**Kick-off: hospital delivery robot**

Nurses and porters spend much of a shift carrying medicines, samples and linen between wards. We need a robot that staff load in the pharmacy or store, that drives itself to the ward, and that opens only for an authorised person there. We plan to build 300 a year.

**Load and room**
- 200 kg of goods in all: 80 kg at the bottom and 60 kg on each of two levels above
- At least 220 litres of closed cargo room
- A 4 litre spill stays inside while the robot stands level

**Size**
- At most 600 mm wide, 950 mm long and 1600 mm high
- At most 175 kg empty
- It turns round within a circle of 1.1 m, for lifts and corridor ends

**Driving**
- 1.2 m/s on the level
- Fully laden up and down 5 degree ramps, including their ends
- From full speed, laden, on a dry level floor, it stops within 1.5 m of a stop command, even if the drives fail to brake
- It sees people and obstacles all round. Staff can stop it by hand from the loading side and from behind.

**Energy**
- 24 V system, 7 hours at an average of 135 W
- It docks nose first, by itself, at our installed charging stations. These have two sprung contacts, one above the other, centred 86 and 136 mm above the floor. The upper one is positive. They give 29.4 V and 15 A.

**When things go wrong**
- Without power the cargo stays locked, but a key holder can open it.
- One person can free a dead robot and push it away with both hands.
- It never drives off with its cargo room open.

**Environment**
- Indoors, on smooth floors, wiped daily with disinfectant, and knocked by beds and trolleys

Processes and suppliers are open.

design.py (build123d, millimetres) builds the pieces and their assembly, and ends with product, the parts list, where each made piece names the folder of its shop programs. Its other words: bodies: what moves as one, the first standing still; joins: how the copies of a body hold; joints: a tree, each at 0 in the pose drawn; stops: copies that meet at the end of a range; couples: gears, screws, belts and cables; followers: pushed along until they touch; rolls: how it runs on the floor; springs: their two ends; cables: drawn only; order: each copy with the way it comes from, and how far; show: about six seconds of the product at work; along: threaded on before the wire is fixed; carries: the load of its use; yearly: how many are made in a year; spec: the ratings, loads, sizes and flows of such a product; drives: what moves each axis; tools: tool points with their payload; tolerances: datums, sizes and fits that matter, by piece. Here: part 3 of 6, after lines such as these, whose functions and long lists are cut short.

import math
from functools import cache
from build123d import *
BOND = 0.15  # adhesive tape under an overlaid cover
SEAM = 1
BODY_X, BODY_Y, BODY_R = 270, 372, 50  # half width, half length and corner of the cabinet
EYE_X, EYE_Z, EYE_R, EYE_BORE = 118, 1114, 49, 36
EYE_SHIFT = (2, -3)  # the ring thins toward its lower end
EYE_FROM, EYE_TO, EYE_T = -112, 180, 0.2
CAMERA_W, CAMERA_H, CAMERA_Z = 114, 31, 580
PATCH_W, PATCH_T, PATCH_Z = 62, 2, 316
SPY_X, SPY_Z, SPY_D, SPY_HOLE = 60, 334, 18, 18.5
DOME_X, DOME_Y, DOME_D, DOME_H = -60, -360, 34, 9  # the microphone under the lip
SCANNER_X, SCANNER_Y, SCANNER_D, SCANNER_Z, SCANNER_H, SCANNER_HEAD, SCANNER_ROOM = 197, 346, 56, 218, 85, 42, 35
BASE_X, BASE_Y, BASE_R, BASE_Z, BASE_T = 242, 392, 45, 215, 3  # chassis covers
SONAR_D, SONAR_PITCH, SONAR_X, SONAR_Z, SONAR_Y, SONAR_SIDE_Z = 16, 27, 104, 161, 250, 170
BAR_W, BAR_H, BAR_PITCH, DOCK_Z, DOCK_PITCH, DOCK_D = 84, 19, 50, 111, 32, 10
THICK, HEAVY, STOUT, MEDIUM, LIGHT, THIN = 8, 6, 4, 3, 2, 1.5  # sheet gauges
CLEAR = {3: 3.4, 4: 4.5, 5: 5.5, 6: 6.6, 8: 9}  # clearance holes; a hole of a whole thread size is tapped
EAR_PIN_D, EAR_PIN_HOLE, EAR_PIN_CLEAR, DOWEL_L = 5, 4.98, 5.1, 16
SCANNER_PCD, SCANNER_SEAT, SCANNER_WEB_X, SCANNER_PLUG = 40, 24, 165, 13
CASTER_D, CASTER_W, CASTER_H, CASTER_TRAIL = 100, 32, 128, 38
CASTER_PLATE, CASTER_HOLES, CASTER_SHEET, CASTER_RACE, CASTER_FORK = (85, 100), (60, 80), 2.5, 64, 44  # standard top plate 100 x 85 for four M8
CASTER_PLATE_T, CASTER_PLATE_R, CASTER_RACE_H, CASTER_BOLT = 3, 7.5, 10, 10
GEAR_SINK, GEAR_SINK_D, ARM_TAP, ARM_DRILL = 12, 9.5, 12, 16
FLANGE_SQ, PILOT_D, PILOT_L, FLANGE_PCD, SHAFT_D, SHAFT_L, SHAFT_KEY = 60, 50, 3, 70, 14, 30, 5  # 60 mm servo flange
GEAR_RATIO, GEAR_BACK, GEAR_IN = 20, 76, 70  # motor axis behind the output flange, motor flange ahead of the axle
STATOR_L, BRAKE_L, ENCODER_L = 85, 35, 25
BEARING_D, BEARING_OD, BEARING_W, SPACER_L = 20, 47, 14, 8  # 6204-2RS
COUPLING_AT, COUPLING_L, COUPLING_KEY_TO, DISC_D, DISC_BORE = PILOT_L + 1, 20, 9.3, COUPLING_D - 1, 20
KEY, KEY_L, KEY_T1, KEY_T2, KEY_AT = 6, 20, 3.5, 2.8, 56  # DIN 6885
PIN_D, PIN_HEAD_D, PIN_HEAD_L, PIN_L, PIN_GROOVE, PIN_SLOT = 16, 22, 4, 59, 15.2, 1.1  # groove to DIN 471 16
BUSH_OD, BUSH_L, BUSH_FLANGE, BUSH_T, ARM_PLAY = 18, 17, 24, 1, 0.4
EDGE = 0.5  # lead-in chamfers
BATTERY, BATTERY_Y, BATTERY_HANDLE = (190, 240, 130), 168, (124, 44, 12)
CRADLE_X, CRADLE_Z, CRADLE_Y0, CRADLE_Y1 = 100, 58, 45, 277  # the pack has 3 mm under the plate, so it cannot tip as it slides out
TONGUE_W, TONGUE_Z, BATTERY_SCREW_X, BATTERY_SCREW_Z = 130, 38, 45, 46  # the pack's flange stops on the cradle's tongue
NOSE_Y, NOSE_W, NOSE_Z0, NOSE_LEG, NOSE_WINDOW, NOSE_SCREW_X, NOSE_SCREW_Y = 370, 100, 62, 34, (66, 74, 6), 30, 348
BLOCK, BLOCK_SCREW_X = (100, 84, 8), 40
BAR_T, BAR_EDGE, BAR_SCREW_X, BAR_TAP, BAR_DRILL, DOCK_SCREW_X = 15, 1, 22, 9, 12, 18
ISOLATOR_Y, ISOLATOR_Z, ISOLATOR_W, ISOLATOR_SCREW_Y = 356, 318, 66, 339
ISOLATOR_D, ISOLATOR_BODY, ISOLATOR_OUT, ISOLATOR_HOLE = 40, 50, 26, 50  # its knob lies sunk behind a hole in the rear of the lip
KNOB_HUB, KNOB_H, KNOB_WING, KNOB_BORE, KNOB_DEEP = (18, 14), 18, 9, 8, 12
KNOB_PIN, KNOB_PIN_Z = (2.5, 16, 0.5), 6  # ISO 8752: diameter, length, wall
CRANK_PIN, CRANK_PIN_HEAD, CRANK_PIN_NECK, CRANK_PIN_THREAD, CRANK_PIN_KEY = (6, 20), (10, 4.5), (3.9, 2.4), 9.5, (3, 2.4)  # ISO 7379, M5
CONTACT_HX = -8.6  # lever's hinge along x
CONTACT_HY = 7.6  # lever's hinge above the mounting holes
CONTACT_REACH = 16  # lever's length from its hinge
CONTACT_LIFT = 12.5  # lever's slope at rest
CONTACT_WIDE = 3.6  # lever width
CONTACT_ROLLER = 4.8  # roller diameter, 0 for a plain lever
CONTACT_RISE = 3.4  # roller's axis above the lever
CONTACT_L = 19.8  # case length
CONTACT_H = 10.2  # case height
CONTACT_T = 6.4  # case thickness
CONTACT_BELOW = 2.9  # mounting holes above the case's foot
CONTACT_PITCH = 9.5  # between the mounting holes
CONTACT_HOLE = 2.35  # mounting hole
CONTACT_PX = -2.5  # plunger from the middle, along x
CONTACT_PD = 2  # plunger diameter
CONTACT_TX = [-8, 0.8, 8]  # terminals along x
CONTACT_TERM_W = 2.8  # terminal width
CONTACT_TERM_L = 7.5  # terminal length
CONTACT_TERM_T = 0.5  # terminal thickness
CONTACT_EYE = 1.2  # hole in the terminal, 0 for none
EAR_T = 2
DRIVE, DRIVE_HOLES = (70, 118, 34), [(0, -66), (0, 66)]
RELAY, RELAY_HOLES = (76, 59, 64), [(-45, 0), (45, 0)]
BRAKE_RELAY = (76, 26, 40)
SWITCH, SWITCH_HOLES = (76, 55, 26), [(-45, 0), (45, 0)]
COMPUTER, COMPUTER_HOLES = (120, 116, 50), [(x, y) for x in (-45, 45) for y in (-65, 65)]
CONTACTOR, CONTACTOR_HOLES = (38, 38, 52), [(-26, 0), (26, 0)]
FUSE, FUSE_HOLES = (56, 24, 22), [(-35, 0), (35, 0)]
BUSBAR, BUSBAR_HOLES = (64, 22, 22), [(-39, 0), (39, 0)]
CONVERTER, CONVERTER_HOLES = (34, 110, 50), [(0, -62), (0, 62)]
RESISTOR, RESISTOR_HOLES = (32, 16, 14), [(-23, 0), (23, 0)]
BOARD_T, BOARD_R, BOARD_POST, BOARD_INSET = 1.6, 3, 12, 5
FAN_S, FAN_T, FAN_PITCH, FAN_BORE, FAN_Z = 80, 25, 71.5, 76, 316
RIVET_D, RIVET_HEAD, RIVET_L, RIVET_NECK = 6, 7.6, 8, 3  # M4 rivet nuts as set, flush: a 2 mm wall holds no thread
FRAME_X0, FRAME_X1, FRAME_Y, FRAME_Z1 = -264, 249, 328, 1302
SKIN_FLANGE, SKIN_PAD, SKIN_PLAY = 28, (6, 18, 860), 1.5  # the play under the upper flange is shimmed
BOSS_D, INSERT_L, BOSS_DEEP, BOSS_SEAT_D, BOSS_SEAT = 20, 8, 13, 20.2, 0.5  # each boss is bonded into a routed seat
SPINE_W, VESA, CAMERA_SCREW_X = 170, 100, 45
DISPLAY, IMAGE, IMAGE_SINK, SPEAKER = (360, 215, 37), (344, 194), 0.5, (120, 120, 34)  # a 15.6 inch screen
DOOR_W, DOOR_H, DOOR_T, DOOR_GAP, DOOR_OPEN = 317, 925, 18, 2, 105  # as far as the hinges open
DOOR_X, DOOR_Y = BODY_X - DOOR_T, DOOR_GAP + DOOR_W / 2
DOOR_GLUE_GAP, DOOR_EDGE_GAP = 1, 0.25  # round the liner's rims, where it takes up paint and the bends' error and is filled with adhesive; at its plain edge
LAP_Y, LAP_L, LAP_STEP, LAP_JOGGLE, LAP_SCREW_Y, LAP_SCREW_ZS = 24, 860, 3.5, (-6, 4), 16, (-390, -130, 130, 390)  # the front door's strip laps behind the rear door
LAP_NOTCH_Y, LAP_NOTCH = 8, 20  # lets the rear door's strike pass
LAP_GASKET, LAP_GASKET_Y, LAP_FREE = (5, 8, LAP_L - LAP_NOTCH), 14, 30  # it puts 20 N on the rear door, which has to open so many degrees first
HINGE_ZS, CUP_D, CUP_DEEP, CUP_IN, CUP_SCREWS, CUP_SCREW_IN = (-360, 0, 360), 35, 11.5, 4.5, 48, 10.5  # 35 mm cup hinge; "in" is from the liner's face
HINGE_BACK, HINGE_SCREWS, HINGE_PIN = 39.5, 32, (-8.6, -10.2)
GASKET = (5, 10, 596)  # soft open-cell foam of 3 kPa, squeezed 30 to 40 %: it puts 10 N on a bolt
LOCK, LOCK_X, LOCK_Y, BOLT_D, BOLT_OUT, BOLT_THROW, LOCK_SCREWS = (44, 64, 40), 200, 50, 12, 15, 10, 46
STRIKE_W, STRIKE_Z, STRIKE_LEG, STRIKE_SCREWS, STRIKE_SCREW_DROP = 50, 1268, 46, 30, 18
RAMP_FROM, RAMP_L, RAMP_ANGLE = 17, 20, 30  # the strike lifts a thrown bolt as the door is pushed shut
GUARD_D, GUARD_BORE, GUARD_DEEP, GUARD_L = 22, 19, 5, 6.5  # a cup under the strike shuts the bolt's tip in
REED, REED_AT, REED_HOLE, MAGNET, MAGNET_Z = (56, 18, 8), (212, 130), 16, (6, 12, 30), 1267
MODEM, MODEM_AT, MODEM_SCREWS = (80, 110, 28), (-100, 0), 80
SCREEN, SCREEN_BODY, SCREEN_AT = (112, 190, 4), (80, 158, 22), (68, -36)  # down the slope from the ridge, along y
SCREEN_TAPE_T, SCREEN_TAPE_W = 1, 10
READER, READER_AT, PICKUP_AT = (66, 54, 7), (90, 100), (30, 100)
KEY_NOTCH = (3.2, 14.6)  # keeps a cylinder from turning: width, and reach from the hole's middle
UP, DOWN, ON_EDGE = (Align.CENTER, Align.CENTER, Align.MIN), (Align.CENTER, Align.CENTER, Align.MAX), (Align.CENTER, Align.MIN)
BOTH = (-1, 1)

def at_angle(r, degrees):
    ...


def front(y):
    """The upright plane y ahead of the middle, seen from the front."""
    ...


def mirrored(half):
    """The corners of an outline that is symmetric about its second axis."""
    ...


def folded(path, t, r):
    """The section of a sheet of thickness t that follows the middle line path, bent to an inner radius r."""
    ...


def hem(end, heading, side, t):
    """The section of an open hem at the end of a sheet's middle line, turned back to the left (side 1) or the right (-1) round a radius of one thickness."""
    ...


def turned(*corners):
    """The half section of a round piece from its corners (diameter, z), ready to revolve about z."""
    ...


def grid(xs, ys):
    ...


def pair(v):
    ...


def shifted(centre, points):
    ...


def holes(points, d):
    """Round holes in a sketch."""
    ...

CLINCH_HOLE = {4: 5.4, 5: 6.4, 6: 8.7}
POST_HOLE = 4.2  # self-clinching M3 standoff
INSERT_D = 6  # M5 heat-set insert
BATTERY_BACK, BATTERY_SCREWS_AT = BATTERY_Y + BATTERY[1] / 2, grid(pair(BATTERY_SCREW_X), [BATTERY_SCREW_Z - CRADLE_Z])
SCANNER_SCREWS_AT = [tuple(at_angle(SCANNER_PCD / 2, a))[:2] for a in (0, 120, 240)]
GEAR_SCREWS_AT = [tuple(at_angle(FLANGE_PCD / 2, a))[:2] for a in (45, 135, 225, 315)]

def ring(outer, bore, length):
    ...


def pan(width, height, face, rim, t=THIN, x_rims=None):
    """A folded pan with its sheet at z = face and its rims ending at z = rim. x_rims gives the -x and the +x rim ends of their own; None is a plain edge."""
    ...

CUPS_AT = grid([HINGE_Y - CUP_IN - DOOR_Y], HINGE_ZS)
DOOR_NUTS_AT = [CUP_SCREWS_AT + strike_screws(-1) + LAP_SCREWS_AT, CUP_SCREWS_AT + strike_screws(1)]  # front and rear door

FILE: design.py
def door_liner(nuts):
    """Its rims stand on the inside of the skin."""
    rim = DOOR_T - THIN - BOND
    with BuildPart() as liner:
        with Locations(((DOOR_GLUE_GAP - DOOR_EDGE_GAP) / 2, 0)):
            add(pan(DOOR_W - 2 * THIN - DOOR_GLUE_GAP - DOOR_EDGE_GAP, DOOR_H - 2 * (THIN + DOOR_GLUE_GAP), 0, rim, LIGHT, (rim, None)))
        extrude(holes(CUPS_AT, CUP_D + 0.4), amount=LIGHT, mode=Mode.SUBTRACT)
        extrude(holes(nuts, CLINCH_HOLE[4]), amount=LIGHT, mode=Mode.SUBTRACT)
    return liner.part


@cache
def make_front_door_liner():
    return door_liner(DOOR_NUTS_AT[0])


@cache
def make_rear_door_liner():
    return door_liner(DOOR_NUTS_AT[1])


@cache
def make_lap_strip():
    """Screwed to the front door's back on x = 0; it steps back, covers the gap between the doors, and ends in a hem."""
    near, far, end = -THIN / 2, -THIN / 2 - LAP_STEP, LAP_Y - 2 * THIN
    with BuildPart() as lap:
        extrude(folded([(near, -LAP_Y), (near, LAP_JOGGLE[0]), (far, LAP_JOGGLE[1]), (far, end)], THIN, THIN), amount=LAP_L / 2, both=True)
        fillet(lap.edges().filter_by(Axis.X).group_by(Axis.Y)[0], 4)
        extrude(hem((far, end), 90, 1, THIN), amount=LAP_L / 2, both=True)
        extrude(Plane.YZ * holes(grid([-LAP_SCREW_Y], LAP_SCREW_ZS), CLEAR[4]), amount=-THIN, mode=Mode.SUBTRACT)
        with Locations((0, LAP_NOTCH_Y, LAP_L / 2)):
            Box(LAP_Y, LAP_Y, 2 * LAP_NOTCH, align=(Align.CENTER, Align.MIN, Align.CENTER), mode=Mode.SUBTRACT)
    return lap.part


@cache
def make_bolt_guard():
    with BuildPart() as guard:
        Cylinder(GUARD_D / 2, GUARD_L, align=DOWN)
        Hole(GUARD_BORE / 2, GUARD_DEEP)
    return guard.part


@cache
def make_strike():
    """Screwed to a door's back on x = 0; its top is z = 0."""
    middle, reach = MEDIUM / 2, DOOR_X - LOCK_X
    knee = Vector(-reach - RAMP_FROM, -middle)
    with BuildPart() as strike:
        extrude(Plane.XZ * folded([(-middle, -STRIKE_LEG), (-middle, -middle), knee, knee - at_angle(RAMP_L, RAMP_ANGLE)], MEDIUM, MEDIUM), amount=STRIKE_W / 2, both=True)
        fillet(strike.faces().sort_by(Axis.X)[0].edges().sort_by(SortBy.LENGTH)[:2], 6)
        with BuildSketch():
            with Locations((-reach, 0)):
                SlotOverall(BOLT_D + 6, BOLT_D + 1, rotation=90)
        extrude(amount=-MEDIUM, mode=Mode.SUBTRACT)
        extrude(Plane.YZ * holes(grid(pair(STRIKE_SCREWS / 2), [-STRIKE_SCREW_DROP]), CLEAR[4]), amount=-MEDIUM, mode=Mode.SUBTRACT)
    return strike.part


def strip(thickness, width, length):
    with BuildPart() as foam:
        Box(length, width, thickness, align=UP)
    return foam.part


@cache
def make_screen_tape():
    """Double-sided foam that bonds and seals the touchscreen's rim."""
    with BuildPart() as tape:
        with BuildSketch():
            RectangleRounded(*SCREEN[:2], 6)
            RectangleRounded(*(side - 2 * SCREEN_TAPE_W for side in SCREEN[:2]), 4, mode=Mode.SUBTRACT)
        extrude(amount=SCREEN_TAPE_T)
    return tape.part


@cache
def make_door_gasket():
    return strip(*GASKET)


@cache
def make_lap_gasket():
    return strip(*LAP_GASKET)


@cache
def make_skin_pad():
    return strip(*SKIN_PAD)


# ================================================================ standard parts
SOCKET = {"ISO4762": {2: 1.5, 3: 2.5, 4: 3, 5: 4, 6: 5, 8: 6}, "ISO7380": {3: 2, 4: 2.5, 5: 3, 6: 4, 8: 5}, "ISO10642": {4: 2.5, 6: 4}}
HEAD = {"ISO4762": {2: 3.8, 3: 5.5, 4: 7, 5: 8.5, 6: 10, 8: 13}, "ISO7380": {3: 5.7, 4: 7.6, 5: 9.5, 6: 10.5, 8: 14}, "ISO10642": {4: 9, 6: 13.4}}


@cache
def make_screw(name):
    """A socket screw by its name, such as ISO4762 M5x16."""
    standard, size = name.split()
    d, length = map(int, size[1:].split("x"))
    head, lead = HEAD[standard][d], min(0.12 * d, 0.6)
    top = {"ISO4762": d, "ISO7380": 0.55 * d, "ISO10642": 0}[standard]
    crown = {"ISO4762": [(d, 0), (head, 0), (head, 0.9 * top), (0.9 * head, top)], "ISO7380": [(d, 0), (head, 0), (head, 0.15 * top), (0.8 * head, 0.65 * top), (0.5 * head, top)],
             "ISO10642": [(d, (d - head) / 2), (head, 0)]}[standard]
    with BuildPart() as screw:
        revolve(turned((0, -length), (d - 2 * lead, -length), (d, lead - length), *crown, (0, top)), Axis.Z)
        with BuildSketch(Plane.XY.offset(top)):
            RegularPolygon(SOCKET[standard][d] / 2, 6, major_radius=False)
        extrude(amount=-0.4 * d, mode=Mode.SUBTRACT)
    return screw.part


@cache
def make_clinch_nut(d):
    body, height = {4: (7.9, 2), 5: (8.7, 2), 6: (11, 4)}[d]
    with BuildPart() as nut:
        revolve(turned((d, -0.9), (CLINCH_HOLE[d], -0.9), (CLINCH_HOLE[d], 0), (body, 0), (body, height), (d, height)), Axis.Z)
    return nut.part


@cache
def make_rivet_nut():
    """At its set length; the collar that folds out behind the wall is left off."""
    with BuildPart() as nut:
        revolve(turned((4.7, 0), (RIVET_HEAD, 0), (RIVET_D, (RIVET_D - RIVET_HEAD) / 2), (RIVET_D, -RIVET_L), (4, -RIVET_L), (4, -RIVET_NECK), (4.7, -RIVET_NECK)), Axis.Z)
    return nut.part


TIE_BORE, TIE_OUT = 14, 13


@cache
def make_cable_tie():
    """Its mount lies on z = 0; the bundle runs along y."""
    with BuildPart() as tie:
        Box(19, 19, TIE_OUT - TIE_BORE / 2 - 0.5, align=UP)
        add(Pos(0, 1.8, TIE_OUT) * Rot(90, 0, 0) * ring(TIE_BORE + 2.4, TIE_BORE, 3.6))
    return tie.part


@cache
def make_board_post():
    return ring(POST_HOLE, 3, BOARD_POST)


@cache
def make_insert():
    with BuildPart() as insert:
        Cylinder(INSERT_D / 2, INSERT_L, align=DOWN)
        Hole(5 / 2)
    return insert.part


@cache
def make_washer(outer, bore, t):
    return ring(outer, bore, t)


STUD_L = 6


@cache
def make_standoff(length):
    """M4, male and female."""
    with BuildPart() as standoff:
        with BuildSketch():
            RegularPolygon(7 / 2, 6, major_radius=False)
        extrude(amount=length)
        Cylinder(4 / 2, STUD_L, align=DOWN)
        with Locations((0, 0, length)):
            Cylinder(4 / 2, min(length - 1.5, 10), align=DOWN, mode=Mode.SUBTRACT)
    return standoff.part


@cache
def make_dowel(d):
    with BuildPart() as dowel:
        Cylinder(d / 2, DOWEL_L, align=UP)
        chamfer(dowel.edges().filter_by(GeomType.CIRCLE), d / 10)
    return dowel.part


@cache
def make_wheel_key():
    with BuildPart() as key:
        with BuildSketch():
            SlotOverall(KEY_L, KEY)
        extrude(amount=KEY)
    return key.part


RACE_D = 28.6


@cache
def make_bearing_inner():
    return ring(RACE_D, BEARING_D, BEARING_W)


@cache
def make_bearing_outer():
    with BuildPart() as outer:
        revolve(turned((BEARING_OD, 0), (BEARING_OD, BEARING_W), (39, BEARING_W), (39, BEARING_W - 0.3), (RACE_D + 0.2, BEARING_W - 0.3), (RACE_D + 0.2, 0.3), (39, 0.3), (39, 0)), Axis.Z)
    return outer.part


PIN_CLIP_T = 1  # ring thickness
PIN_CLIP_LUG = 3.7  # height of the lugs, across the ring
PIN_CLIP_B = 2.2  # ring's width opposite the gap
PIN_CLIP_HOLE = 1.7  # plier holes
PIN_CLIP_WIDE = 3.4  # width of a lug, along the ring
PIN_CLIP_GROOVE = 15.2  # groove diameter
PIN_CLIP_GAP = 3.3  # gap between the lugs, fitted


def make_pin_clip_ring():
    inner = PIN_CLIP_GROOVE / 2  # it sits on the groove's floor
    across = PIN_CLIP_GAP / 2 + PIN_CLIP_WIDE / 2  # from the middle to a plier hole
    with BuildPart() as ring:
        with BuildSketch() as flat:
            with Locations((0, 0.2 * PIN_CLIP_B)):
                Circle(inner + 0.8 * PIN_CLIP_B)  # off centre: the ring thins towards its lugs
            with Locations((-across, -0.6 * inner), (across, -0.6 * inner)):
                Rectangle(PIN_CLIP_WIDE, inner + PIN_CLIP_LUG, align=(Align.CENTER, Align.MAX))
            Circle(inner + PIN_CLIP_LUG, mode=Mode.INTERSECT)
            Circle(inner, mode=Mode.SUBTRACT)
            Rectangle(PIN_CLIP_GAP, inner + 2 * PIN_CLIP_LUG, align=(Align.CENTER, Align.MAX), mode=Mode.SUBTRACT)
            fillet(flat.vertices(), 0.15 * PIN_CLIP_B)
            down = math.sqrt((inner + PIN_CLIP_LUG - PIN_CLIP_HOLE) ** 2 - across**2)
            with Locations((-across, -down), (across, -down)):
                Circle(PIN_CLIP_HOLE / 2, mode=Mode.SUBTRACT)  # for the pliers
        extrude(amount=PIN_CLIP_T)
    return ring.part


BORE_CLIP_T = 1.75  # ring thickness
BORE_CLIP_LUG = 6.4  # height of the lugs, across the ring
BORE_CLIP_B = 4.4  # ring's width opposite the gap
BORE_CLIP_HOLE = 2.5  # plier holes
BORE_CLIP_GROOVE = 49.5  # groove diameter
BORE_CLIP_GAP = 7.3  # gap between the lugs, fitted


def make_bore_clip_ring():
    outer = BORE_CLIP_GROOVE / 2  # it presses on the groove's floor
    reach, across = outer - BORE_CLIP_LUG + BORE_CLIP_HOLE, BORE_CLIP_GAP / 2 + BORE_CLIP_HOLE  # a plier hole from the middle of the ring, and of the gap
    turn = math.asin(across / reach)
    with BuildPart() as ring:
        with BuildSketch() as flat:
            Circle(outer + BORE_CLIP_B)
            with Locations((0, -0.2 * BORE_CLIP_B)):
                Circle(outer - 0.8 * BORE_CLIP_B, mode=Mode.SUBTRACT)  # off centre: the ring thins towards its lugs
            with Locations(Location((0, 0, 0), (0, 0, math.degrees(turn)))):
                with Locations((-BORE_CLIP_GAP / 4, -outer)):
                    Rectangle(2 * BORE_CLIP_HOLE + BORE_CLIP_GAP / 2, 2 * BORE_CLIP_LUG)
            mirror(about=Plane.YZ)
            Circle(outer, mode=Mode.INTERSECT)
            Rectangle(BORE_CLIP_GAP, 2 * outer, align=(Align.CENTER, Align.MAX), mode=Mode.SUBTRACT)
            fillet(flat.vertices(), 0.2 * BORE_CLIP_B)
            with Locations(*[(side * across, -reach * math.cos(turn)) for side in (-1, 1)]):
                Circle(BORE_CLIP_HOLE / 2, mode=Mode.SUBTRACT)  # for the pliers
        extrude(amount=BORE_CLIP_T)
    return ring.part


@cache
def make_pivot_bush():
    with BuildPart() as bush:
        revolve(turned((PIN_D, BUSH_T), (BUSH_FLANGE, BUSH_T), (BUSH_FLANGE, 0), (BUSH_OD, 0), (BUSH_OD, BUSH_T + 0.6 - BUSH_L), (BUSH_OD - 0.4, BUSH_T - BUSH_L), (PIN_D, BUSH_T - BUSH_L)), Axis.Z)
    return bush.part


GROMMET_WALL, GROMMET_LAP = 1.5, 3


@cache
def make_grommet(width, height, corner, sheet=MEDIUM):
    """Edging strip, cut to length and pushed onto the rim of an opening."""
    outline = lambda grow: RectangleRounded(width + 2 * grow, height + 2 * grow, corner + grow) if 2 * corner < height else Circle(corner + grow)
    with BuildPart() as grommet:
        for z, t, grow in ((-GROMMET_WALL, GROMMET_WALL, GROMMET_LAP), (0, sheet, 0), (sheet, GROMMET_WALL, GROMMET_LAP)):
            with BuildSketch(Plane.XY.offset(z)):
                outline(grow)
                offset(amount=-grow - GROMMET_WALL, mode=Mode.SUBTRACT)
            extrude(amount=t)
    return grommet.part


RING_LUG, RING_LUG_NECK, RING_LUG_BARREL, RING_LUG_SLEEVE = (9.5, 5.3, 1), 8.3, 5.6, (6.7, 13.5)


@cache
def make_ring_lug():
    """Its ring lies on z = 0 and the wire leaves along x."""
    with BuildPart() as lug:
        with BuildSketch():
            Circle(RING_LUG[0] / 2)
            Rectangle(RING_LUG_NECK, 0.85 * RING_LUG_BARREL, align=(Align.MIN, Align.CENTER))
            Circle(RING_LUG[1] / 2, mode=Mode.SUBTRACT)
        extrude(amount=RING_LUG[2])
        with Locations(Location((RING_LUG_NECK, 0, RING_LUG_BARREL / 2), (0, 90, 0))):  # the barrel in its insulating sleeve
            Cylinder(RING_LUG_SLEEVE[0] / 2, RING_LUG_SLEEVE[1], align=UP)
    return lug.part


# ---- caster: its plate seats on z = 0 and the wheel trails at -x
CASTER_CROWN, CASTER_AXLE = -CASTER_PLATE_T - CASTER_RACE_H, CASTER_D / 2 - CASTER_H
CASTER_HUB = Location((-CASTER_TRAIL, 0, CASTER_AXLE), (90, 0, 0))

@cache
def make_caster_plate():
    under = CASTER_CROWN - CASTER_SHEET - 0.2
    with BuildPart() as plate:
        with BuildSketch():
            RectangleRounded(*reversed(CASTER_PLATE), CASTER_PLATE_R)
            with GridLocations(*reversed(CASTER_HOLES), 2, 2):
                Circle(CLEAR[8] / 2, mode=Mode.SUBTRACT)
        extrude(amount=-CASTER_PLATE_T)
        with Locations((0, 0, -CASTER_PLATE_T)):  # upper ball race
            Cone(0.46 * CASTER_RACE, 0.36 * CASTER_RACE, 0.45 * CASTER_RACE_H, align=DOWN)
        with Locations((0, 0, under)):  # king pin, riveted under the fork
            Cylinder(CASTER_BOLT / 2 + 1, -under, align=UP)
            Cone(0.6 * CASTER_BOLT, 0.8 * CASTER_BOLT + 1, 0.3 * CASTER_BOLT, align=DOWN)
        Cylinder(0.8 * CASTER_BOLT, CASTER_PLATE_T, mode=Mode.SUBTRACT)  # the pin's head lies sunk in the plate
    return plate.part


@cache
def make_caster_fork():
    outside = CASTER_FORK + 2 * CASTER_SHEET
    with BuildPart() as fork:
        with BuildSketch(Plane.YZ):  # bent sheet: a crown and two legs
            with Locations((0, CASTER_CROWN - CASTER_H)):
                RectangleRounded(outside, 2 * CASTER_H, 2.5 * CASTER_SHEET)
                RectangleRounded(CASTER_FORK, 2 * (CASTER_H - CASTER_SHEET), 1.5 * CASTER_SHEET, mode=Mode.SUBTRACT)
        extrude(amount=CASTER_D, both=True)
        with BuildSketch(Plane.XZ):
            with Locations((-CASTER_TRAIL, CASTER_AXLE)):
                Circle(1.3 * CASTER_BOLT)
            with Locations((0, CASTER_CROWN - CASTER_RACE_H / 2)):
                Rectangle(CASTER_RACE, CASTER_RACE_H)
            make_hull()
        extrude(amount=CASTER_D, both=True, mode=Mode.INTERSECT)
        with Locations((0, 0, CASTER_CROWN)):  # lower ball race
            Cone(CASTER_RACE / 2, 0.46 * CASTER_RACE, CASTER_RACE_H / 2, align=UP)
            Hole(CASTER_BOLT / 2 + 1.1)
        with Locations(CASTER_HUB):
            Cylinder(CASTER_BOLT / 2, outside + 1.6 * CASTER_BOLT)
        for s in BOTH:  # bolt head and nut
            with BuildSketch(Plane(CASTER_HUB).offset(s * outside / 2)):
                RegularPolygon(0.8 * CASTER_BOLT, 6, major_radius=False)
            extrude(amount=s * 0.65 * CASTER_BOLT)
    return fork.part


@cache
def make_caster_wheel():
    with BuildPart() as wheel:
        with Locations(CASTER_HUB):
            Cylinder(CASTER_D / 2, CASTER_W)
            fillet(wheel.edges().filter_by(GeomType.CIRCLE), 0.16 * CASTER_W)
            with Locations(*[(0, 0, z) for z in pair(CASTER_W / 2)]):  # rim and web lie in from the tread
                Cylinder(0.38 * CASTER_D, 0.06 * CASTER_W, mode=Mode.SUBTRACT)
                Cylinder(0.33 * CASTER_D, 0.6 * CASTER_W, mode=Mode.SUBTRACT)
            Cylinder(0.9 * CASTER_BOLT + 2, CASTER_FORK - 0.4)
            Hole(CASTER_BOLT / 2 + 0.1)
    return wheel.part


# ---- right-angle planetary gearbox: the output flange seats on z = 0, the motor comes from -y
GEAR_INPUT = Plane((0, -GEAR_IN, -GEAR_BACK), (1, 0, 0), (0, 1, 0))
FLANGE_T, COLLAR_D, COLLAR_SLIT, COLLAR_SEAT = 12, 38, 1.5, 5
COLLAR_SCREW = Pos(12.5, COLLAR_SEAT, 11) * Rot(-90, 0, 0)


@cache
def make_gearbox():
    with BuildPart() as case:
        Cylinder(PILOT_D / 2, PILOT_L, align=UP)
        Cylinder(FLANGE_SQ / 2 - 1, GEAR_BACK, align=DOWN)
        with Locations((0, 0, -GEAR_BACK)):
            Box(FLANGE_SQ, FLANGE_SQ, FLANGE_SQ)
        with Locations(GEAR_INPUT.location):
            Cylinder(PILOT_D / 2 + 2, GEAR_IN, align=UP)
        for plane, way in ((Plane.XY, -1), (GEAR_INPUT, 1)):
            with BuildSketch(plane):
                RectangleRounded(FLANGE_SQ, FLANGE_SQ, 4)
                add(holes(GEAR_SCREWS_AT, 5), mode=Mode.SUBTRACT)
            extrude(amount=way * FLANGE_T)
        revolve(turned((0, PILOT_L), (17.2, PILOT_L), (17.2, -17.8), (48, -17.8), (48, -42.2), (12, -42.2), (12, -GEAR_BACK - 4), (0, -GEAR_BACK - 4)), Axis.Z, mode=Mode.SUBTRACT)
        bore = turned((0, 0), (PILOT_D, 0), (PILOT_D, PILOT_L + 0.5), (COLLAR_D + 3, PILOT_L + 0.5), (COLLAR_D + 3, 20), (28.2, 20), (28.2, GEAR_IN), (0, GEAR_IN))
        revolve(GEAR_INPUT.location * bore, GEAR_INPUT.location.z_axis, mode=Mode.SUBTRACT)
        with Locations(GEAR_INPUT.location * COLLAR_SCREW):  # the way in for the key
            Cylinder(5, FLANGE_SQ / 2, align=UP, mode=Mode.SUBTRACT)
    return case.part


@cache
def make_gearbox_output():
    """Planet carrier and keyed shaft."""
    with BuildPart() as output:
        revolve(turned((0, SHAFT_L), (SHAFT_D - 1, SHAFT_L), (SHAFT_D, SHAFT_L - EDGE), (SHAFT_D, PILOT_L + 1), (17, PILOT_L + 1), (17, -18), (46, -18), (46, -42), (10, -42), (10, -GEAR_BACK - 3), (0, -GEAR_BACK - 3)), Axis.Z)
        with BuildSketch(Plane.YZ):
            with Locations((0, SHAFT_L / 2 + 2)):
                SlotOverall(22, SHAFT_KEY, rotation=90)
        extrude(amount=COUPLING_KEY_TO - 0.3)
    return output.part


@cache
def make_gearbox_input():
    """Clamping hub and bevel pinion, along z from the motor's flange."""
    with BuildPart() as pinion:
        revolve(turned((SHAFT_D, PILOT_L + 2), (COLLAR_D, PILOT_L + 2), (COLLAR_D, 17), (28, 17), (28, 40), (16, 40), (16, 52), (26, 54), (12, GEAR_IN - 6), (0, GEAR_IN - 6), (0, SHAFT_L + 1), (SHAFT_D, SHAFT_L + 1)), Axis.Z)
        Box(COLLAR_D, COLLAR_SLIT, SHAFT_L, align=(Align.MIN, Align.CENTER, Align.MIN), mode=Mode.SUBTRACT)
        with Locations(COLLAR_SCREW):
            Cylinder(GEAR_SINK_D / 2, COLLAR_D, align=UP, mode=Mode.SUBTRACT)
            Hole(CLEAR[5] / 2, COLLAR_SEAT)
            Hole(5 / 2)
    return pinion.part


# ---- servo motor: its flange seats on z = 0, the shaft points to +z and its sockets to +y
MOTOR_FLANGE_T, MOTOR_SOCKET = 8, 14
MOTOR_PLUG_Z, ENCODER_PLUG_Z = 15 - STATOR_L, -STATOR_L - BRAKE_L - ENCODER_L / 2
BRAKE_PLUG, BRAKE_PLUG_AT = 8, (8, FLANGE_SQ / 2, 5 - STATOR_L - BRAKE_L)  # for the coil and the switch that reports the brake open


def motor_section():
    with BuildSketch() as section:
        Rectangle(FLANGE_SQ, FLANGE_SQ)
        chamfer(section.vertices(), 18)  # leaves the way clear to the flange screws
    return section.sketch


@cache
def make_motor_stator():
    with BuildPart() as stator:
        with BuildSketch():
            RectangleRounded(FLANGE_SQ, FLANGE_SQ, 4)
            add(holes(GEAR_SCREWS_AT, CLEAR[5]), mode=Mode.SUBTRACT)
        extrude(amount=-MOTOR_FLANGE_T)
        extrude(motor_section(), amount=-STATOR_L)
        Cylinder(PILOT_D / 2, PILOT_L, align=UP)
        with Locations((0, FLANGE_SQ / 2, MOTOR_PLUG_Z)):
            Box(18, 2 * MOTOR_SOCKET, 20)
        revolve(turned((0, PILOT_L), (SHAFT_D + 0.2, PILOT_L), (SHAFT_D + 0.2, -11.8), (37, -11.8), (37, 6.8 - STATOR_L), (10.2, 6.8 - STATOR_L), (10.2, -STATOR_L), (0, -STATOR_L)), Axis.Z, mode=Mode.SUBTRACT)
    return stator.part


@cache
def make_motor_rotor():
    end = ENCODER_PLUG_Z
    with BuildPart() as rotor:
        revolve(turned((0, SHAFT_L), (SHAFT_D, SHAFT_L), (SHAFT_D, -12), (36, -12), (36, 7 - STATOR_L), (10, 7 - STATOR_L), (10, -STATOR_L - 4), (44, -STATOR_L - 4), (44, -STATOR_L - 8), (10, -STATOR_L - 8),
                       (10, end + 1), (30, end + 1), (30, end), (0, end)), Axis.Z)  # magnets, brake disc, encoder disc
    return rotor.part


# The brake's hand release: a stirrup whose bar a Bowden wire pulls toward a bridge on the brake
STIRRUP, STIRRUP_BAR, STIRRUP_PIN, STIRRUP_SWING = (67, 62, 8), 12, 6, 12  # width, reach from the axis, thickness
BRIDGE, WIRE_X, WIRE_Y = (56, 3), 22, STIRRUP[1] - STIRRUP_BAR / 2
STIRRUP_Z = -STATOR_L - BRIDGE[1] - at_angle(STIRRUP[1], STIRRUP_SWING).Y - at_angle(STIRRUP[2] / 2, STIRRUP_SWING).X


@cache
def make_motor_brake():
    with BuildPart() as brake:
        extrude(Pos(Z=-STATOR_L) * motor_section(), amount=-BRAKE_L)
        with BuildSketch(Plane.XY.offset(-STATOR_L)):
            Rectangle(WIRE_X, WIRE_Y, align=ON_EDGE)
            with Locations((0, WIRE_Y)):
                Rectangle(BRIDGE[0], STIRRUP_BAR + 4)
            add(holes(grid(pair(WIRE_X), [WIRE_Y]), CLEAR[4]), mode=Mode.SUBTRACT)
        extrude(amount=-BRIDGE[1])
        extrude(Plane.YZ * holes([(0, STIRRUP_Z)], STIRRUP_PIN - 0.1), amount=STIRRUP[0] / 2, both=True)
        with Locations(BRAKE_PLUG_AT):
            Box(BRAKE_PLUG, 2 * BRAKE_PLUG, BRAKE_PLUG)
        with Locations((0, 0, -STATOR_L)):
            Hole(23, 8.3)
            Hole(5.1)
    return brake.part


@cache
def make_brake_lever():
    """Swings about x."""
    with BuildPart() as lever:
        with BuildSketch():
            with Locations((0, -STIRRUP_PIN)):
                RectangleRounded(STIRRUP[0], STIRRUP[1] + STIRRUP_PIN, 2, align=ON_EDGE)
            Rectangle(FLANGE_SQ + 0.4, 2 * (STIRRUP[1] - STIRRUP_BAR), mode=Mode.SUBTRACT)
        extrude(amount=STIRRUP[2] / 2, both=True)
        extrude(Plane.YZ * holes([(0, 0)], STIRRUP_PIN), amount=STIRRUP[0], both=True, mode=Mode.SUBTRACT)
    return lever.part


@cache
def make_motor_encoder():
    with BuildPart() as encoder:
        extrude(Pos(Z=-STATOR_L - BRAKE_L) * motor_section(), amount=-ENCODER_L)
        fillet(encoder.edges().group_by(Axis.Z)[0], 3)
        with Locations((0, FLANGE_SQ / 2, ENCODER_PLUG_Z)):
            Box(16, 2 * MOTOR_SOCKET, 16)
        with Locations((0, 0, -STATOR_L - BRAKE_L)):
            Hole(20, ENCODER_L - 6)
    return encoder.part


# ---- supply and control; each unit stands on z = 0 with its sockets on top
SOCKET_H, STUD_H = 6, 10
BATTERY_SOCKETS = {"plus": (-40, 90), "minus": (-75, 90), "data": (70, 90)}  # on its rear face: x, z
DRIVE_SOCKETS = {"motor": (0, -46), "encoder": (0, -22), "speed": (-22, 0), "enable": (0, 0), "logic": (22, 0), "can in": (-18, 22), "brake": (0, 22), "can out": (18, 22), "plus": (-14, 46), "minus": (14, 46)}
RELAY_SOCKETS = {name: (17 * (k % 4 - 1.5), 14 * (1.5 - k // 4)) for k, name in enumerate((
    "release", "brake relay", "supply", "coil", "stop", "reset", "front scanner", "rear scanner", "state", "docking", "right speed", "right drive", "left speed", "left drive"), 2)}
BRAKE_RELAY_SOCKETS = {name: (24 * (k % 3 - 1), 13 * (0.5 - k // 3)) for k, name in enumerate(("control", "right brake", "precharge", "right drive", "left drive", "left brake"))}
CONVERTER_SOCKETS, CONVERTER_STUDS = {"board": (0, 14), "drives": (0, -14)}, {"plus": (-8, 44), "minus": (8, 44)}
RESISTOR_STUDS = {"in": (9, 0), "out": (-9, 0)}
SWITCH_SOCKETS = {"supply": (-26, 14), "computer": (0, 14), "rear scanner": (26, 14), "modem": (-26, -14), "screen": (0, -14), "front scanner": (26, -14)}
COMPUTER_SOCKETS = {"supply": (-40, 44), "rear camera": (-15, 44), "speaker": (10, 44), "controller": (45, 0), "network": (45, -44), "display": (-45, -44), "front camera": (-24, -44), "lip camera": (0, -44), "microphone": (22, -44)}
CONTACTOR_SOCKETS, CONTACTOR_STUDS = {"coil": (0, -11)}, {"in": (10, 4), "out": (-10, 4)}
FUSE_STUDS, BRANCH_STUDS = {"in": (16, 0), "out": (-16, 0)}, {"charger": (-18, 0), "in": (0, 0), "key": (18, 0)}
BUSBAR_STUDS = {name: (12 * (k - 2), 0) for k, name in enumerate(("board", "right drive", "left drive", "charger", "battery"))}


def tray_unit(size, fixings, sockets=None, studs=None, corner=3):
    """A case on a foot with its fixing holes, with keyed sockets and terminal studs on top."""
    with BuildPart() as unit:
        with BuildSketch():
            RectangleRounded(*(max(side, 2 * max(p[k] for p in fixings) + 12) for k, side in enumerate(size[:2])), 3)
            add(holes(fixings, CLEAR[4]), mode=Mode.SUBTRACT)
        extrude(amount=EAR_T)
        with BuildSketch():
            RectangleRounded(*size[:2], corner)
        extrude(amount=size[2])
        if sockets:
            with Locations(*[(x, y, size[2]) for x, y in sockets.values()]):
                Box(14, 10, SOCKET_H, align=UP)
                with Locations((0, 0, SOCKET_H)):
                    Box(11, 7, 2, mode=Mode.SUBTRACT)
        if studs:
            with Locations(*[(x, y, size[2]) for x, y in studs.values()]):
                Cylinder(5, STUD_H / 2, align=UP)
                Cylinder(3, STUD_H, align=UP)
    return unit.part


@cache
def make_servo_drive():
    return tray_unit(DRIVE, DRIVE_HOLES, DRIVE_SOCKETS)


@cache
def make_safety_relay():
    return tray_unit(RELAY, RELAY_HOLES, RELAY_SOCKETS)


@cache
def make_brake_relay():
    return tray_unit(BRAKE_RELAY, RELAY_HOLES, BRAKE_RELAY_SOCKETS)


@cache
def make_ethernet_switch():
    return tray_unit(SWITCH, SWITCH_HOLES, SWITCH_SOCKETS)


@cache
def make_computer():
    with BuildPart() as computer:
        add(tray_unit(COMPUTER, COMPUTER_HOLES, COMPUTER_SOCKETS))
        with Locations((-12, 0, COMPUTER[2])):  # cooling fins
            with GridLocations(8, 0, 11, 1):
                Box(2.5, 68, 10, align=UP)
    return computer.part


@cache
def make_contactor():
    return tray_unit(CONTACTOR, CONTACTOR_HOLES, CONTACTOR_SOCKETS, CONTACTOR_STUDS, corner=12)


@cache
def make_fuse_holder():
    return tray_unit(FUSE, FUSE_HOLES, studs=FUSE_STUDS)


@cache
def make_branch_fuses():
    return tray_unit(FUSE, FUSE_HOLES, studs=BRANCH_STUDS)


@cache
def make_busbar():
    return tray_unit(BUSBAR, BUSBAR_HOLES, studs=BUSBAR_STUDS)


@cache
def make_converter():
    return tray_unit(CONVERTER, CONVERTER_HOLES, CONVERTER_SOCKETS, CONVERTER_STUDS)


@cache
def make_precharge_resistor():
    return tray_unit(RESISTOR, RESISTOR_HOLES, studs=RESISTOR_STUDS)


BATTERY_PLUG, BATTERY_HANDLE_Z = 10, 45


@cache
def make_battery():
    """Its rear face has the sockets, a handle and a fixing flange."""
    back, (wide, out, bar) = BATTERY[1] / 2, BATTERY_HANDLE
    with BuildPart() as battery:
        Box(*BATTERY, align=UP)
        fillet(battery.edges(), 5)
        with Locations(*[(x, back, z) for x, z in BATTERY_SOCKETS.values()]):
            Box(22, 2 * BATTERY_PLUG, 22)
        extrude(Pos(Z=BATTERY_HANDLE_Z) * folded(mirrored([((wide - bar) / 2, back), ((wide - bar) / 2, back + out - bar / 2)]), bar, 6), amount=bar / 2, both=True)
        with BuildSketch(front(-back)):
            RectangleRounded(TONGUE_W, 2 * (CRADLE_Z + MEDIUM - TONGUE_Z), 4)
            add(holes(shifted((0, -MEDIUM), BATTERY_SCREWS_AT), CLEAR[6]), mode=Mode.SUBTRACT)
        extrude(amount=-MEDIUM)
    return battery.part


ISOLATOR_BACK, ISOLATOR_STUD_X = 28, 12


def knob_flange():
    with BuildSketch() as outline:
        RectangleRounded(NOSE_W - 4, ISOLATOR_W - 6, 10)
        add(holes(grid(pair(BLOCK_SCREW_X), [0]), 5), mode=Mode.SUBTRACT)
    return outline.sketch


def knob_wing():
    with BuildSketch() as outline:
        SlotOverall(ISOLATOR_D - 4, 9, rotation=90)
    return outline.sketch


@cache
def make_isolator():
    """Its flange seats on z = 0, with the knob toward +z."""
    with BuildPart() as isolator:
        extrude(knob_flange(), amount=BLOCK[2])
        Cylinder(ISOLATOR_D / 2, ISOLATOR_OUT / 2, align=UP)
        Cylinder(ISOLATOR_BODY / 2, ISOLATOR_BACK, align=DOWN)
        extrude(knob_wing(), amount=ISOLATOR_OUT)
        with Locations(*[(x, 0, -ISOLATOR_BACK) for x in pair(ISOLATOR_STUD_X)]):
            Cylinder(4, STUD_H, align=DOWN)
    return isolator.part


ADJUSTER_IN, ADJUSTER_NUT, ADJUSTER_OUT, ADJUSTER_HEAD, WIRE_D, CONDUIT_D = 8, 3, 18, 8, 1.5, 5  # 7 mm of adjustment


@cache
def make_brake_handle():
    """A wing knob; its hub seats on z = 0."""
    with BuildPart() as handle:
        Cylinder(KNOB_HUB[0] / 2, KNOB_HUB[1], align=UP)
        with BuildSketch():
            SlotOverall(ISOLATOR_D, KNOB_WING, rotation=90)
        extrude(amount=KNOB_H)
        Hole(KNOB_BORE / 2, KNOB_DEEP)
        with Locations(Pos(Z=KNOB_PIN_Z) * Rot(0, 90, 0)):
            Hole(KNOB_PIN[0] / 2)
    return handle.part


@cache
def make_knob_pin():
    d, length, wall = KNOB_PIN
    with BuildPart() as pin:
        Cylinder(d / 2, length)
        chamfer(pin.edges().filter_by(GeomType.CIRCLE), wall / 2)
        Hole(d / 2 - wall)
        Box(wall / 2, d, length, align=(Align.CENTER, Align.MAX, Align.CENTER), mode=Mode.SUBTRACT)
    return pin.part


@cache
def make_crank_pin():
    """A shoulder screw that seats on z = 0; both wires' eyes turn on its shoulder."""
    (d, length), (head, high), (neck, free) = CRANK_PIN, CRANK_PIN_HEAD, CRANK_PIN_NECK
    with BuildPart() as screw:
        revolve(turned((0, -CRANK_PIN_THREAD), (5 - 2 * EDGE, -CRANK_PIN_THREAD), (5, EDGE - CRANK_PIN_THREAD), (5, -free), (neck, -free), (neck, 0),
                       (d, 0), (d, length), (head, length), (head, length + high), (0, length + high)), Axis.Z)
        with BuildSketch(Plane.XY.offset(length + high)):
            RegularPolygon(CRANK_PIN_KEY[0] / 2, 6, major_radius=False)
        extrude(amount=-CRANK_PIN_KEY[1], mode=Mode.SUBTRACT)
    return screw.part


def make_contact_case():
    top = CONTACT_H - CONTACT_BELOW
    with BuildPart() as case:
        with Locations((0, top - CONTACT_H / 2, CONTACT_T / 2)):
            Box(CONTACT_L, CONTACT_H, CONTACT_T)
        chamfer(case.edges().filter_by(Axis.Z), 0.4)
        with Locations((-CONTACT_PITCH / 2, 0, CONTACT_T / 2), (CONTACT_PITCH / 2, 0, CONTACT_T / 2)):
            Cylinder(CONTACT_HOLE / 2, CONTACT_T, mode=Mode.SUBTRACT)
        with Locations((CONTACT_PX, top - 1.4, CONTACT_T / 2)):
            Box(CONTACT_PD + 0.9, 2.8, CONTACT_PD + 0.1, mode=Mode.SUBTRACT)  # the plunger's guide
        with Locations((CONTACT_HX, CONTACT_HY, CONTACT_T / 2)):
            Cylinder(0.65, CONTACT_WIDE + 0.2, mode=Mode.SUBTRACT)  # groove for the lever's hinge
        with BuildSketch(Plane.XY.offset(CONTACT_T - 1.2)):
            with Locations((0, top - CONTACT_H / 2)):
                Rectangle(CONTACT_L, CONTACT_H)
                Rectangle(CONTACT_L - 0.4, CONTACT_H - 0.4, mode=Mode.SUBTRACT)
        extrude(amount=0.15, mode=Mode.SUBTRACT)  # joint of case and cover
    return case.part


def make_contact_lever():
    under = (CONTACT_PX - CONTACT_HX) * math.tan(math.radians(CONTACT_LIFT)) + CONTACT_HY  # the lever's height over the plunger
    foot = CONTACT_H - CONTACT_BELOW - 1
    with BuildPart() as lever:
        with Locations(Location((CONTACT_HX, CONTACT_HY, CONTACT_T / 2), (0, 0, CONTACT_LIFT))):
            Cylinder(0.6, CONTACT_WIDE)  # rolled end, the hinge
            with Locations((CONTACT_REACH / 2, 0, 0)):
                Box(CONTACT_REACH, 0.3, CONTACT_WIDE)
            if CONTACT_ROLLER:
                with Locations((CONTACT_REACH, CONTACT_RISE / 2 + 0.3, CONTACT_WIDE / 2 - 0.15), (CONTACT_REACH, CONTACT_RISE / 2 + 0.3, 0.15 - CONTACT_WIDE / 2)):
                    Box(2, CONTACT_RISE + 0.9, 0.3)  # ears
                with Locations((CONTACT_REACH, CONTACT_RISE, 0)):
                    Cylinder(CONTACT_ROLLER / 2, CONTACT_WIDE - 0.6)
                    Cylinder(0.6, CONTACT_WIDE + 0.4)
        with Locations(Location((CONTACT_PX, (under - 0.1 + foot) / 2, CONTACT_T / 2), (90, 0, 0))):
            Cylinder(CONTACT_PD / 2, under - 0.1 - foot)  # the plunger, which follows the lever
    return lever.part


def make_contact_terminals():
    with BuildPart() as tabs:
        with Locations(*[(x, -CONTACT_BELOW - CONTACT_TERM_L / 2, CONTACT_T / 2) for x in CONTACT_TX]):
            Box(CONTACT_TERM_T, CONTACT_TERM_L, CONTACT_TERM_W)
        if CONTACT_EYE:
            with Locations(*[Location((x, -CONTACT_BELOW - CONTACT_TERM_L + 2.2, CONTACT_T / 2), (0, 90, 0)) for x in CONTACT_TX]):
                Cylinder(CONTACT_EYE / 2, 2, mode=Mode.SUBTRACT)
    return tabs.part


@cache
def make_wire_adjuster():
    """A hollow screw whose lock nut seats on z = 0; the conduit ends in its head."""
    with BuildPart() as adjuster:
        revolve(turned((0, -ADJUSTER_IN), (6, -ADJUSTER_IN), (6, ADJUSTER_OUT), (0, ADJUSTER_OUT)), Axis.Z)
        for z, across, height in ((0, 10, ADJUSTER_NUT), (ADJUSTER_OUT - ADJUSTER_HEAD, 8, ADJUSTER_HEAD)):
            with BuildSketch(Plane.XY.offset(z)):
                RegularPolygon(across / 2, 6, major_radius=False, rotation=30)
            extrude(amount=height)
        with Locations((0, 0, ADJUSTER_OUT)):
            CounterBoreHole(WIRE_D, (CONDUIT_D + 0.4) / 2, ADJUSTER_HEAD - 2)
    return adjuster.part


FAN_HUB, FAN_STRUT = 34, 3


@cache
def make_fan_frame():
    with BuildPart() as frame:
        with BuildSketch():
            RectangleRounded(FAN_S, FAN_S, 4)
            Circle(FAN_BORE / 2, mode=Mode.SUBTRACT)
            with GridLocations(FAN_PITCH, FAN_PITCH, 2, 2):
                Circle(CLEAR[4] / 2, mode=Mode.SUBTRACT)
        extrude(amount=FAN_T)
        with BuildSketch():
            Circle(FAN_HUB / 2)
            Rectangle(FAN_S - 1, 4)
            Rectangle(4, FAN_S - 1)
        extrude(amount=FAN_STRUT)
        Cylinder(2, FAN_T - 6, align=UP)
    return frame.part


@cache
def make_fan_rotor():
    with BuildPart() as rotor:
        with Locations((0, 0, (FAN_T + FAN_STRUT) / 2)):
            Cylinder(FAN_HUB / 2, FAN_T - FAN_STRUT - 0.6)
            with PolarLocations(25, 7):
                Box(22, 20, 1.2, rotation=(50, 0, 0))
        Cylinder(2.05, FAN_T - 5.9, align=UP, mode=Mode.SUBTRACT)
    return rotor.part


# ---- sensors and lights
@cache
def make_scanner():
    """Hangs from z = 0, with its optical head lowest."""
    neck = SCANNER_HEAD - SCANNER_H
    with BuildPart() as scanner:
        revolve(turned((0, SOCKET_H + STOUT), (SCANNER_PLUG, SOCKET_H + STOUT), (SCANNER_PLUG, 0), (SCANNER_D, 0), (SCANNER_D, neck), (SCANNER_D - 4, 3 - SCANNER_H), (SCANNER_D - 10, -SCANNER_H), (0, -SCANNER_H)), Axis.Z)
        extrude(holes(SCANNER_SCREWS_AT, 4), amount=-8, mode=Mode.SUBTRACT)
    return scanner.part


SONAR, SONAR_PLUG, SONAR_PLUG_X = (48, 22, 11), (10, 8, 4), 6


@cache
def make_sonar():
    """Its face lies behind a cover on z = 0; sender and receiver come through. The bus goes in and out by two keyed sockets on its back."""
    with BuildPart() as sonar:
        Box(*SONAR, align=DOWN)
        with Locations(*[(x, 0, -SONAR[2]) for x in pair(SONAR_PLUG_X)]):
            Box(*SONAR_PLUG, align=DOWN)
        with Locations(*[(x, 0, -SONAR[2] - SONAR_PLUG[2]) for x in pair(SONAR_PLUG_X)]):
            Box(7, 5, 2, mode=Mode.SUBTRACT)
        with GridLocations(SONAR_PITCH, 0, 2, 1):
            Cylinder(SONAR_D / 2, BASE_T, align=UP)
        with Locations((0, 0, BASE_T)):
            with GridLocations(SONAR_PITCH, 0, 2, 1):
                Hole(SONAR_D / 2 - 1.5, 0.8)
    return sonar.part


@cache
def make_docking_sensor():
    deep = BASE_Y - BASE_T - NOSE_Y - BLOCK[2] - SEAM
    with BuildPart() as sensor:
        Box(2 * DOCK_PITCH + 14, 20, deep, align=UP)
        with GridLocations(DOCK_PITCH, 0, 3, 1):
            Cylinder(DOCK_D / 2, deep + SEAM + BASE_T, align=UP)
        Cylinder(4, BLOCK[2], align=DOWN)
        extrude(holes(grid(pair(DOCK_SCREW_X), [0]), 4), amount=6, mode=Mode.SUBTRACT)
    return sensor.part


CAMERA_DEEP = BODY_Y - FRAME_Y - MEDIUM


@cache
def make_depth_camera():
    with BuildPart() as camera:
        with BuildSketch():
            SlotOverall(CAMERA_W, CAMERA_H)
        extrude(amount=CAMERA_DEEP)
        fillet(camera.edges().group_by(Axis.Z)[-1], 1.5)
        with Locations(*[(x, 0, CAMERA_DEEP) for x in (-38, -14, 14, 38)]):  # lenses and projector
            Hole(6, 0.8)
        extrude(holes(grid(pair(CAMERA_SCREW_X), [0]), 4), amount=8, mode=Mode.SUBTRACT)
    return camera.part


SPY_DEEP = 22


@cache
def make_button_camera():
    with BuildPart() as camera:
        revolve(turned((0, 0.6), (12, 0.6), (14, 1.5), (SPY_D + 2, 1.5), (SPY_D + 4, 0), (SPY_D, 0), (SPY_D, -SPY_DEEP), (0, -SPY_DEEP)), Axis.Z)
    return camera.part


STEM_L = 12


def stick_on(width, height, t):
    """A flat unit that is taped to a cover, with its lead through a hole behind."""
    with BuildPart() as unit:
        with BuildSketch():
            RectangleRounded(width, height, 4)
        extrude(amount=t)
        Cylinder(SPY_D / 2 - 2, STEM_L, align=DOWN)
    return unit.part


@cache
def make_patch_antenna():
    return stick_on(PATCH_W, PATCH_W, PATCH_T)


@cache
def make_door_contact():
    return stick_on(*REED)


@cache
def make_door_magnet():
    return strip(*MAGNET)


@cache
def make_microphone():
    with BuildPart() as microphone:
        Cylinder(DOME_D / 2, DOME_H, align=UP)
        fillet(microphone.edges().group_by(Axis.Z)[-1], DOME_H - 1)
        Cylinder(SPY_D / 2 - 2, STEM_L, align=DOWN)
    return microphone.part


@cache
def make_card_reader():
    return stick_on(*READER)


LIGHT_BAR = (12, 8)


@cache
def make_light_bar(length):
    with BuildPart() as bar:
        Box(length, *LIGHT_BAR, align=UP)
        fillet(bar.edges().filter_by(Axis.X).group_by(Axis.Z)[-1], 4)
    return bar.part


def vesa_unit(size):
    with BuildPart() as unit:
        with BuildSketch():
            RectangleRounded(*size[:2], 5)
        extrude(amount=size[2])
        extrude(holes(grid(pair(VESA / 2), pair(VESA / 2)), 4), amount=8, mode=Mode.SUBTRACT)
    return unit.part


@cache
def make_face_display():
    with BuildPart() as display:
        add(vesa_unit(DISPLAY))
        with Locations((0, 0, DISPLAY[2])):
            Box(*IMAGE, IMAGE_SINK, align=DOWN, mode=Mode.SUBTRACT)
    return display.part


@cache
def make_eye():  # a broken ring of the display's lit pixels, drawn as a film on its screen
    middle, ends = (EYE_FROM + EYE_TO) / 2, (EYE_FROM, EYE_TO)
    outer = lambda a: at_angle(EYE_R, a)
    inner = lambda a: at_angle(EYE_BORE, a) + Vector(EYE_SHIFT)
    with BuildPart() as eye:
        with BuildSketch():
            with BuildLine():
                ThreePointArc(outer(EYE_FROM), outer(middle), outer(EYE_TO))
                ThreePointArc(inner(EYE_FROM), inner(middle), inner(EYE_TO))
                for a, way in zip(ends, (-90, 90)):
                    ThreePointArc(outer(a), (outer(a) + inner(a)) / 2 + at_angle((outer(a) - inner(a)).length / 2, a + way), inner(a))
            make_face()
        extrude(amount=EYE_T, dir=(0, 0, 1))
    return eye.part


@cache
def make_loudspeaker():
    with BuildPart() as speaker:
        add(vesa_unit(SPEAKER))
        with Locations((0, 0, SPEAKER[2])):
            Cone(12, 44, 12, align=DOWN, mode=Mode.SUBTRACT)
    return speaker.part


@cache
def make_touchscreen():
    with BuildPart() as screen:
        with BuildSketch():
            RectangleRounded(*SCREEN[:2], 6)
        extrude(amount=SCREEN[2])
        Box(*SCREEN_BODY, align=DOWN)
        with Locations((0, 0, SCREEN[2])):
            Box(87, 155, 0.6, mode=Mode.SUBTRACT)  # the 7 inch screen
    return screen.part


MODEM_SOCKETS = {"supply": (24, 20), "network": (24, -30), "radio": (0, -42)}


@cache
def make_modem():
    with BuildPart() as modem:
        with BuildSketch():
            RectangleRounded(*MODEM[:2], 5)
        extrude(amount=MODEM[2])
        with Locations(*[(x, y, MODEM[2]) for x, y in MODEM_SOCKETS.values()]):
            Box(14, 10, SOCKET_H, align=UP)
        with Locations(*[Location((-25, s * (MODEM[1] / 2 - 1), MODEM[2] - 8), (-90 * s, 0, 0)) for s in BOTH]):  # aerials
            Cylinder(5, 120, align=UP)
        extrude(holes(grid([0], pair(MODEM_SCREWS / 2)), 4), amount=8, mode=Mode.SUBTRACT)
    return modem.part


# ---- 22 mm operators: the panel's front is z = 0
BARREL_D, BARREL_L, OPERATOR_DEEP, STOP_TRAVEL = 22, 13, 47, 5
KEY_BARREL_L, KEY_DEEP, KEY_BLOCK_X, KEY_BLOCK_L, KEY_TONGUE = 16, 45, 10, 40, (4, 24, 4)


def operator(collar, barrel):
    with BuildPart() as body:
        Cylinder(15, collar, align=UP)
        chamfer(body.edges().group_by(Axis.Z)[-1], 1.2)
        Cylinder(BARREL_D / 2, barrel, align=DOWN)
    return body.part


@cache
def make_stop_body():
    with BuildPart() as body:
        add(operator(11, BARREL_L))
        with Locations((0, 0, 11)):
            Hole(9.15, STOP_TRAVEL + 1)
    return body.part


@cache
def make_stop_head():
    with BuildPart() as head:
        revolve(turned((0, 10.2), (18, 10.2), (18, 20), (40, 20), (40, 39), (0, 39)), Axis.Z)
        fillet(head.edges().filter_by(GeomType.CIRCLE).group_by(Axis.Z)[-1], 9)
    return head.part


@cache
def make_key_switch():
    with BuildPart() as switch:
        add(operator(9, KEY_BARREL_L))
        with Locations((0, BARREL_D / 2, 0)):  # lug
            Box(KEY_NOTCH[0] - 0.2, 3.4, 1.6, align=DOWN)
        with Locations((0, 0, -KEY_BARREL_L)):
            Box(*KEY_TONGUE, align=UP, mode=Mode.SUBTRACT)
        with Locations((0, 0, 9)):
            Hole(9.5, 0.6)
            Box(2, 9, 12, mode=Mode.SUBTRACT)
    return switch.part


@cache
def make_release_cylinder():
    """Its key pulls a wire to each lock, so that the doors open with a flat battery."""
    with BuildPart() as cylinder:
        add(make_key_switch())
        Cylinder(BARREL_D / 2, KEY_BARREL_L, align=DOWN)
        Cylinder(BARREL_D / 2 - 2, KEY_DEEP, align=DOWN)
    return cylinder.part


@cache
def make_operator_nut():
    with BuildPart() as nut:
        add(ring(29, BARREL_D, 6))
        with PolarLocations(14.5, 8):
            Hole(1.5)
    return nut.part


@cache
def make_contact_block():
    with BuildPart() as block:
        with Locations((0, 0, -BARREL_L)):
            Box(30, 30, 6, align=DOWN)
            with GridLocations(10, 0, 2, 1):
                Box(9.7, 38, OPERATOR_DEEP - BARREL_L, align=DOWN)
    return block.part


@cache
def make_key_contacts():
    """Its carrier latches on the barrel's end, and a tongue keys it."""
    with BuildPart() as block:
        with Locations((0, 0, -KEY_BARREL_L)):
            Box(30, 34, 8)
            Cylinder(BARREL_D / 2, KEY_TONGUE[2], align=UP, mode=Mode.SUBTRACT)
            Box(*KEY_TONGUE, align=UP)
            with GridLocations(2 * KEY_BLOCK_X, 0, 2, 1):
                Box(9.8, KEY_BLOCK_L, KEY_DEEP - KEY_BARREL_L, align=DOWN)
    return block.part


# ---- door fittings. A hinge is drawn shut: its plate seats on z = 0, the door's back is x = 0 and the room lies at +x
HINGE_LEAF = 1.5


HINGE_RAIL = (38, 9, 5)


@cache
def make_hinge_plate():
    with BuildPart() as plate:
        with BuildSketch():
            with Locations((HINGE_BACK, 0)):
                SlotOverall(HINGE_SCREWS + 14, 14, rotation=90)
                Rectangle(HINGE_RAIL[0], 16)
                with GridLocations(0, HINGE_SCREWS, 1, 2):
                    Circle(CLEAR[4] / 2, mode=Mode.SUBTRACT)
        extrude(amount=HINGE_LEAF)
        with Locations((HINGE_BACK, 0, HINGE_LEAF)):
            Box(*HINGE_RAIL, align=UP)
    return plate.part
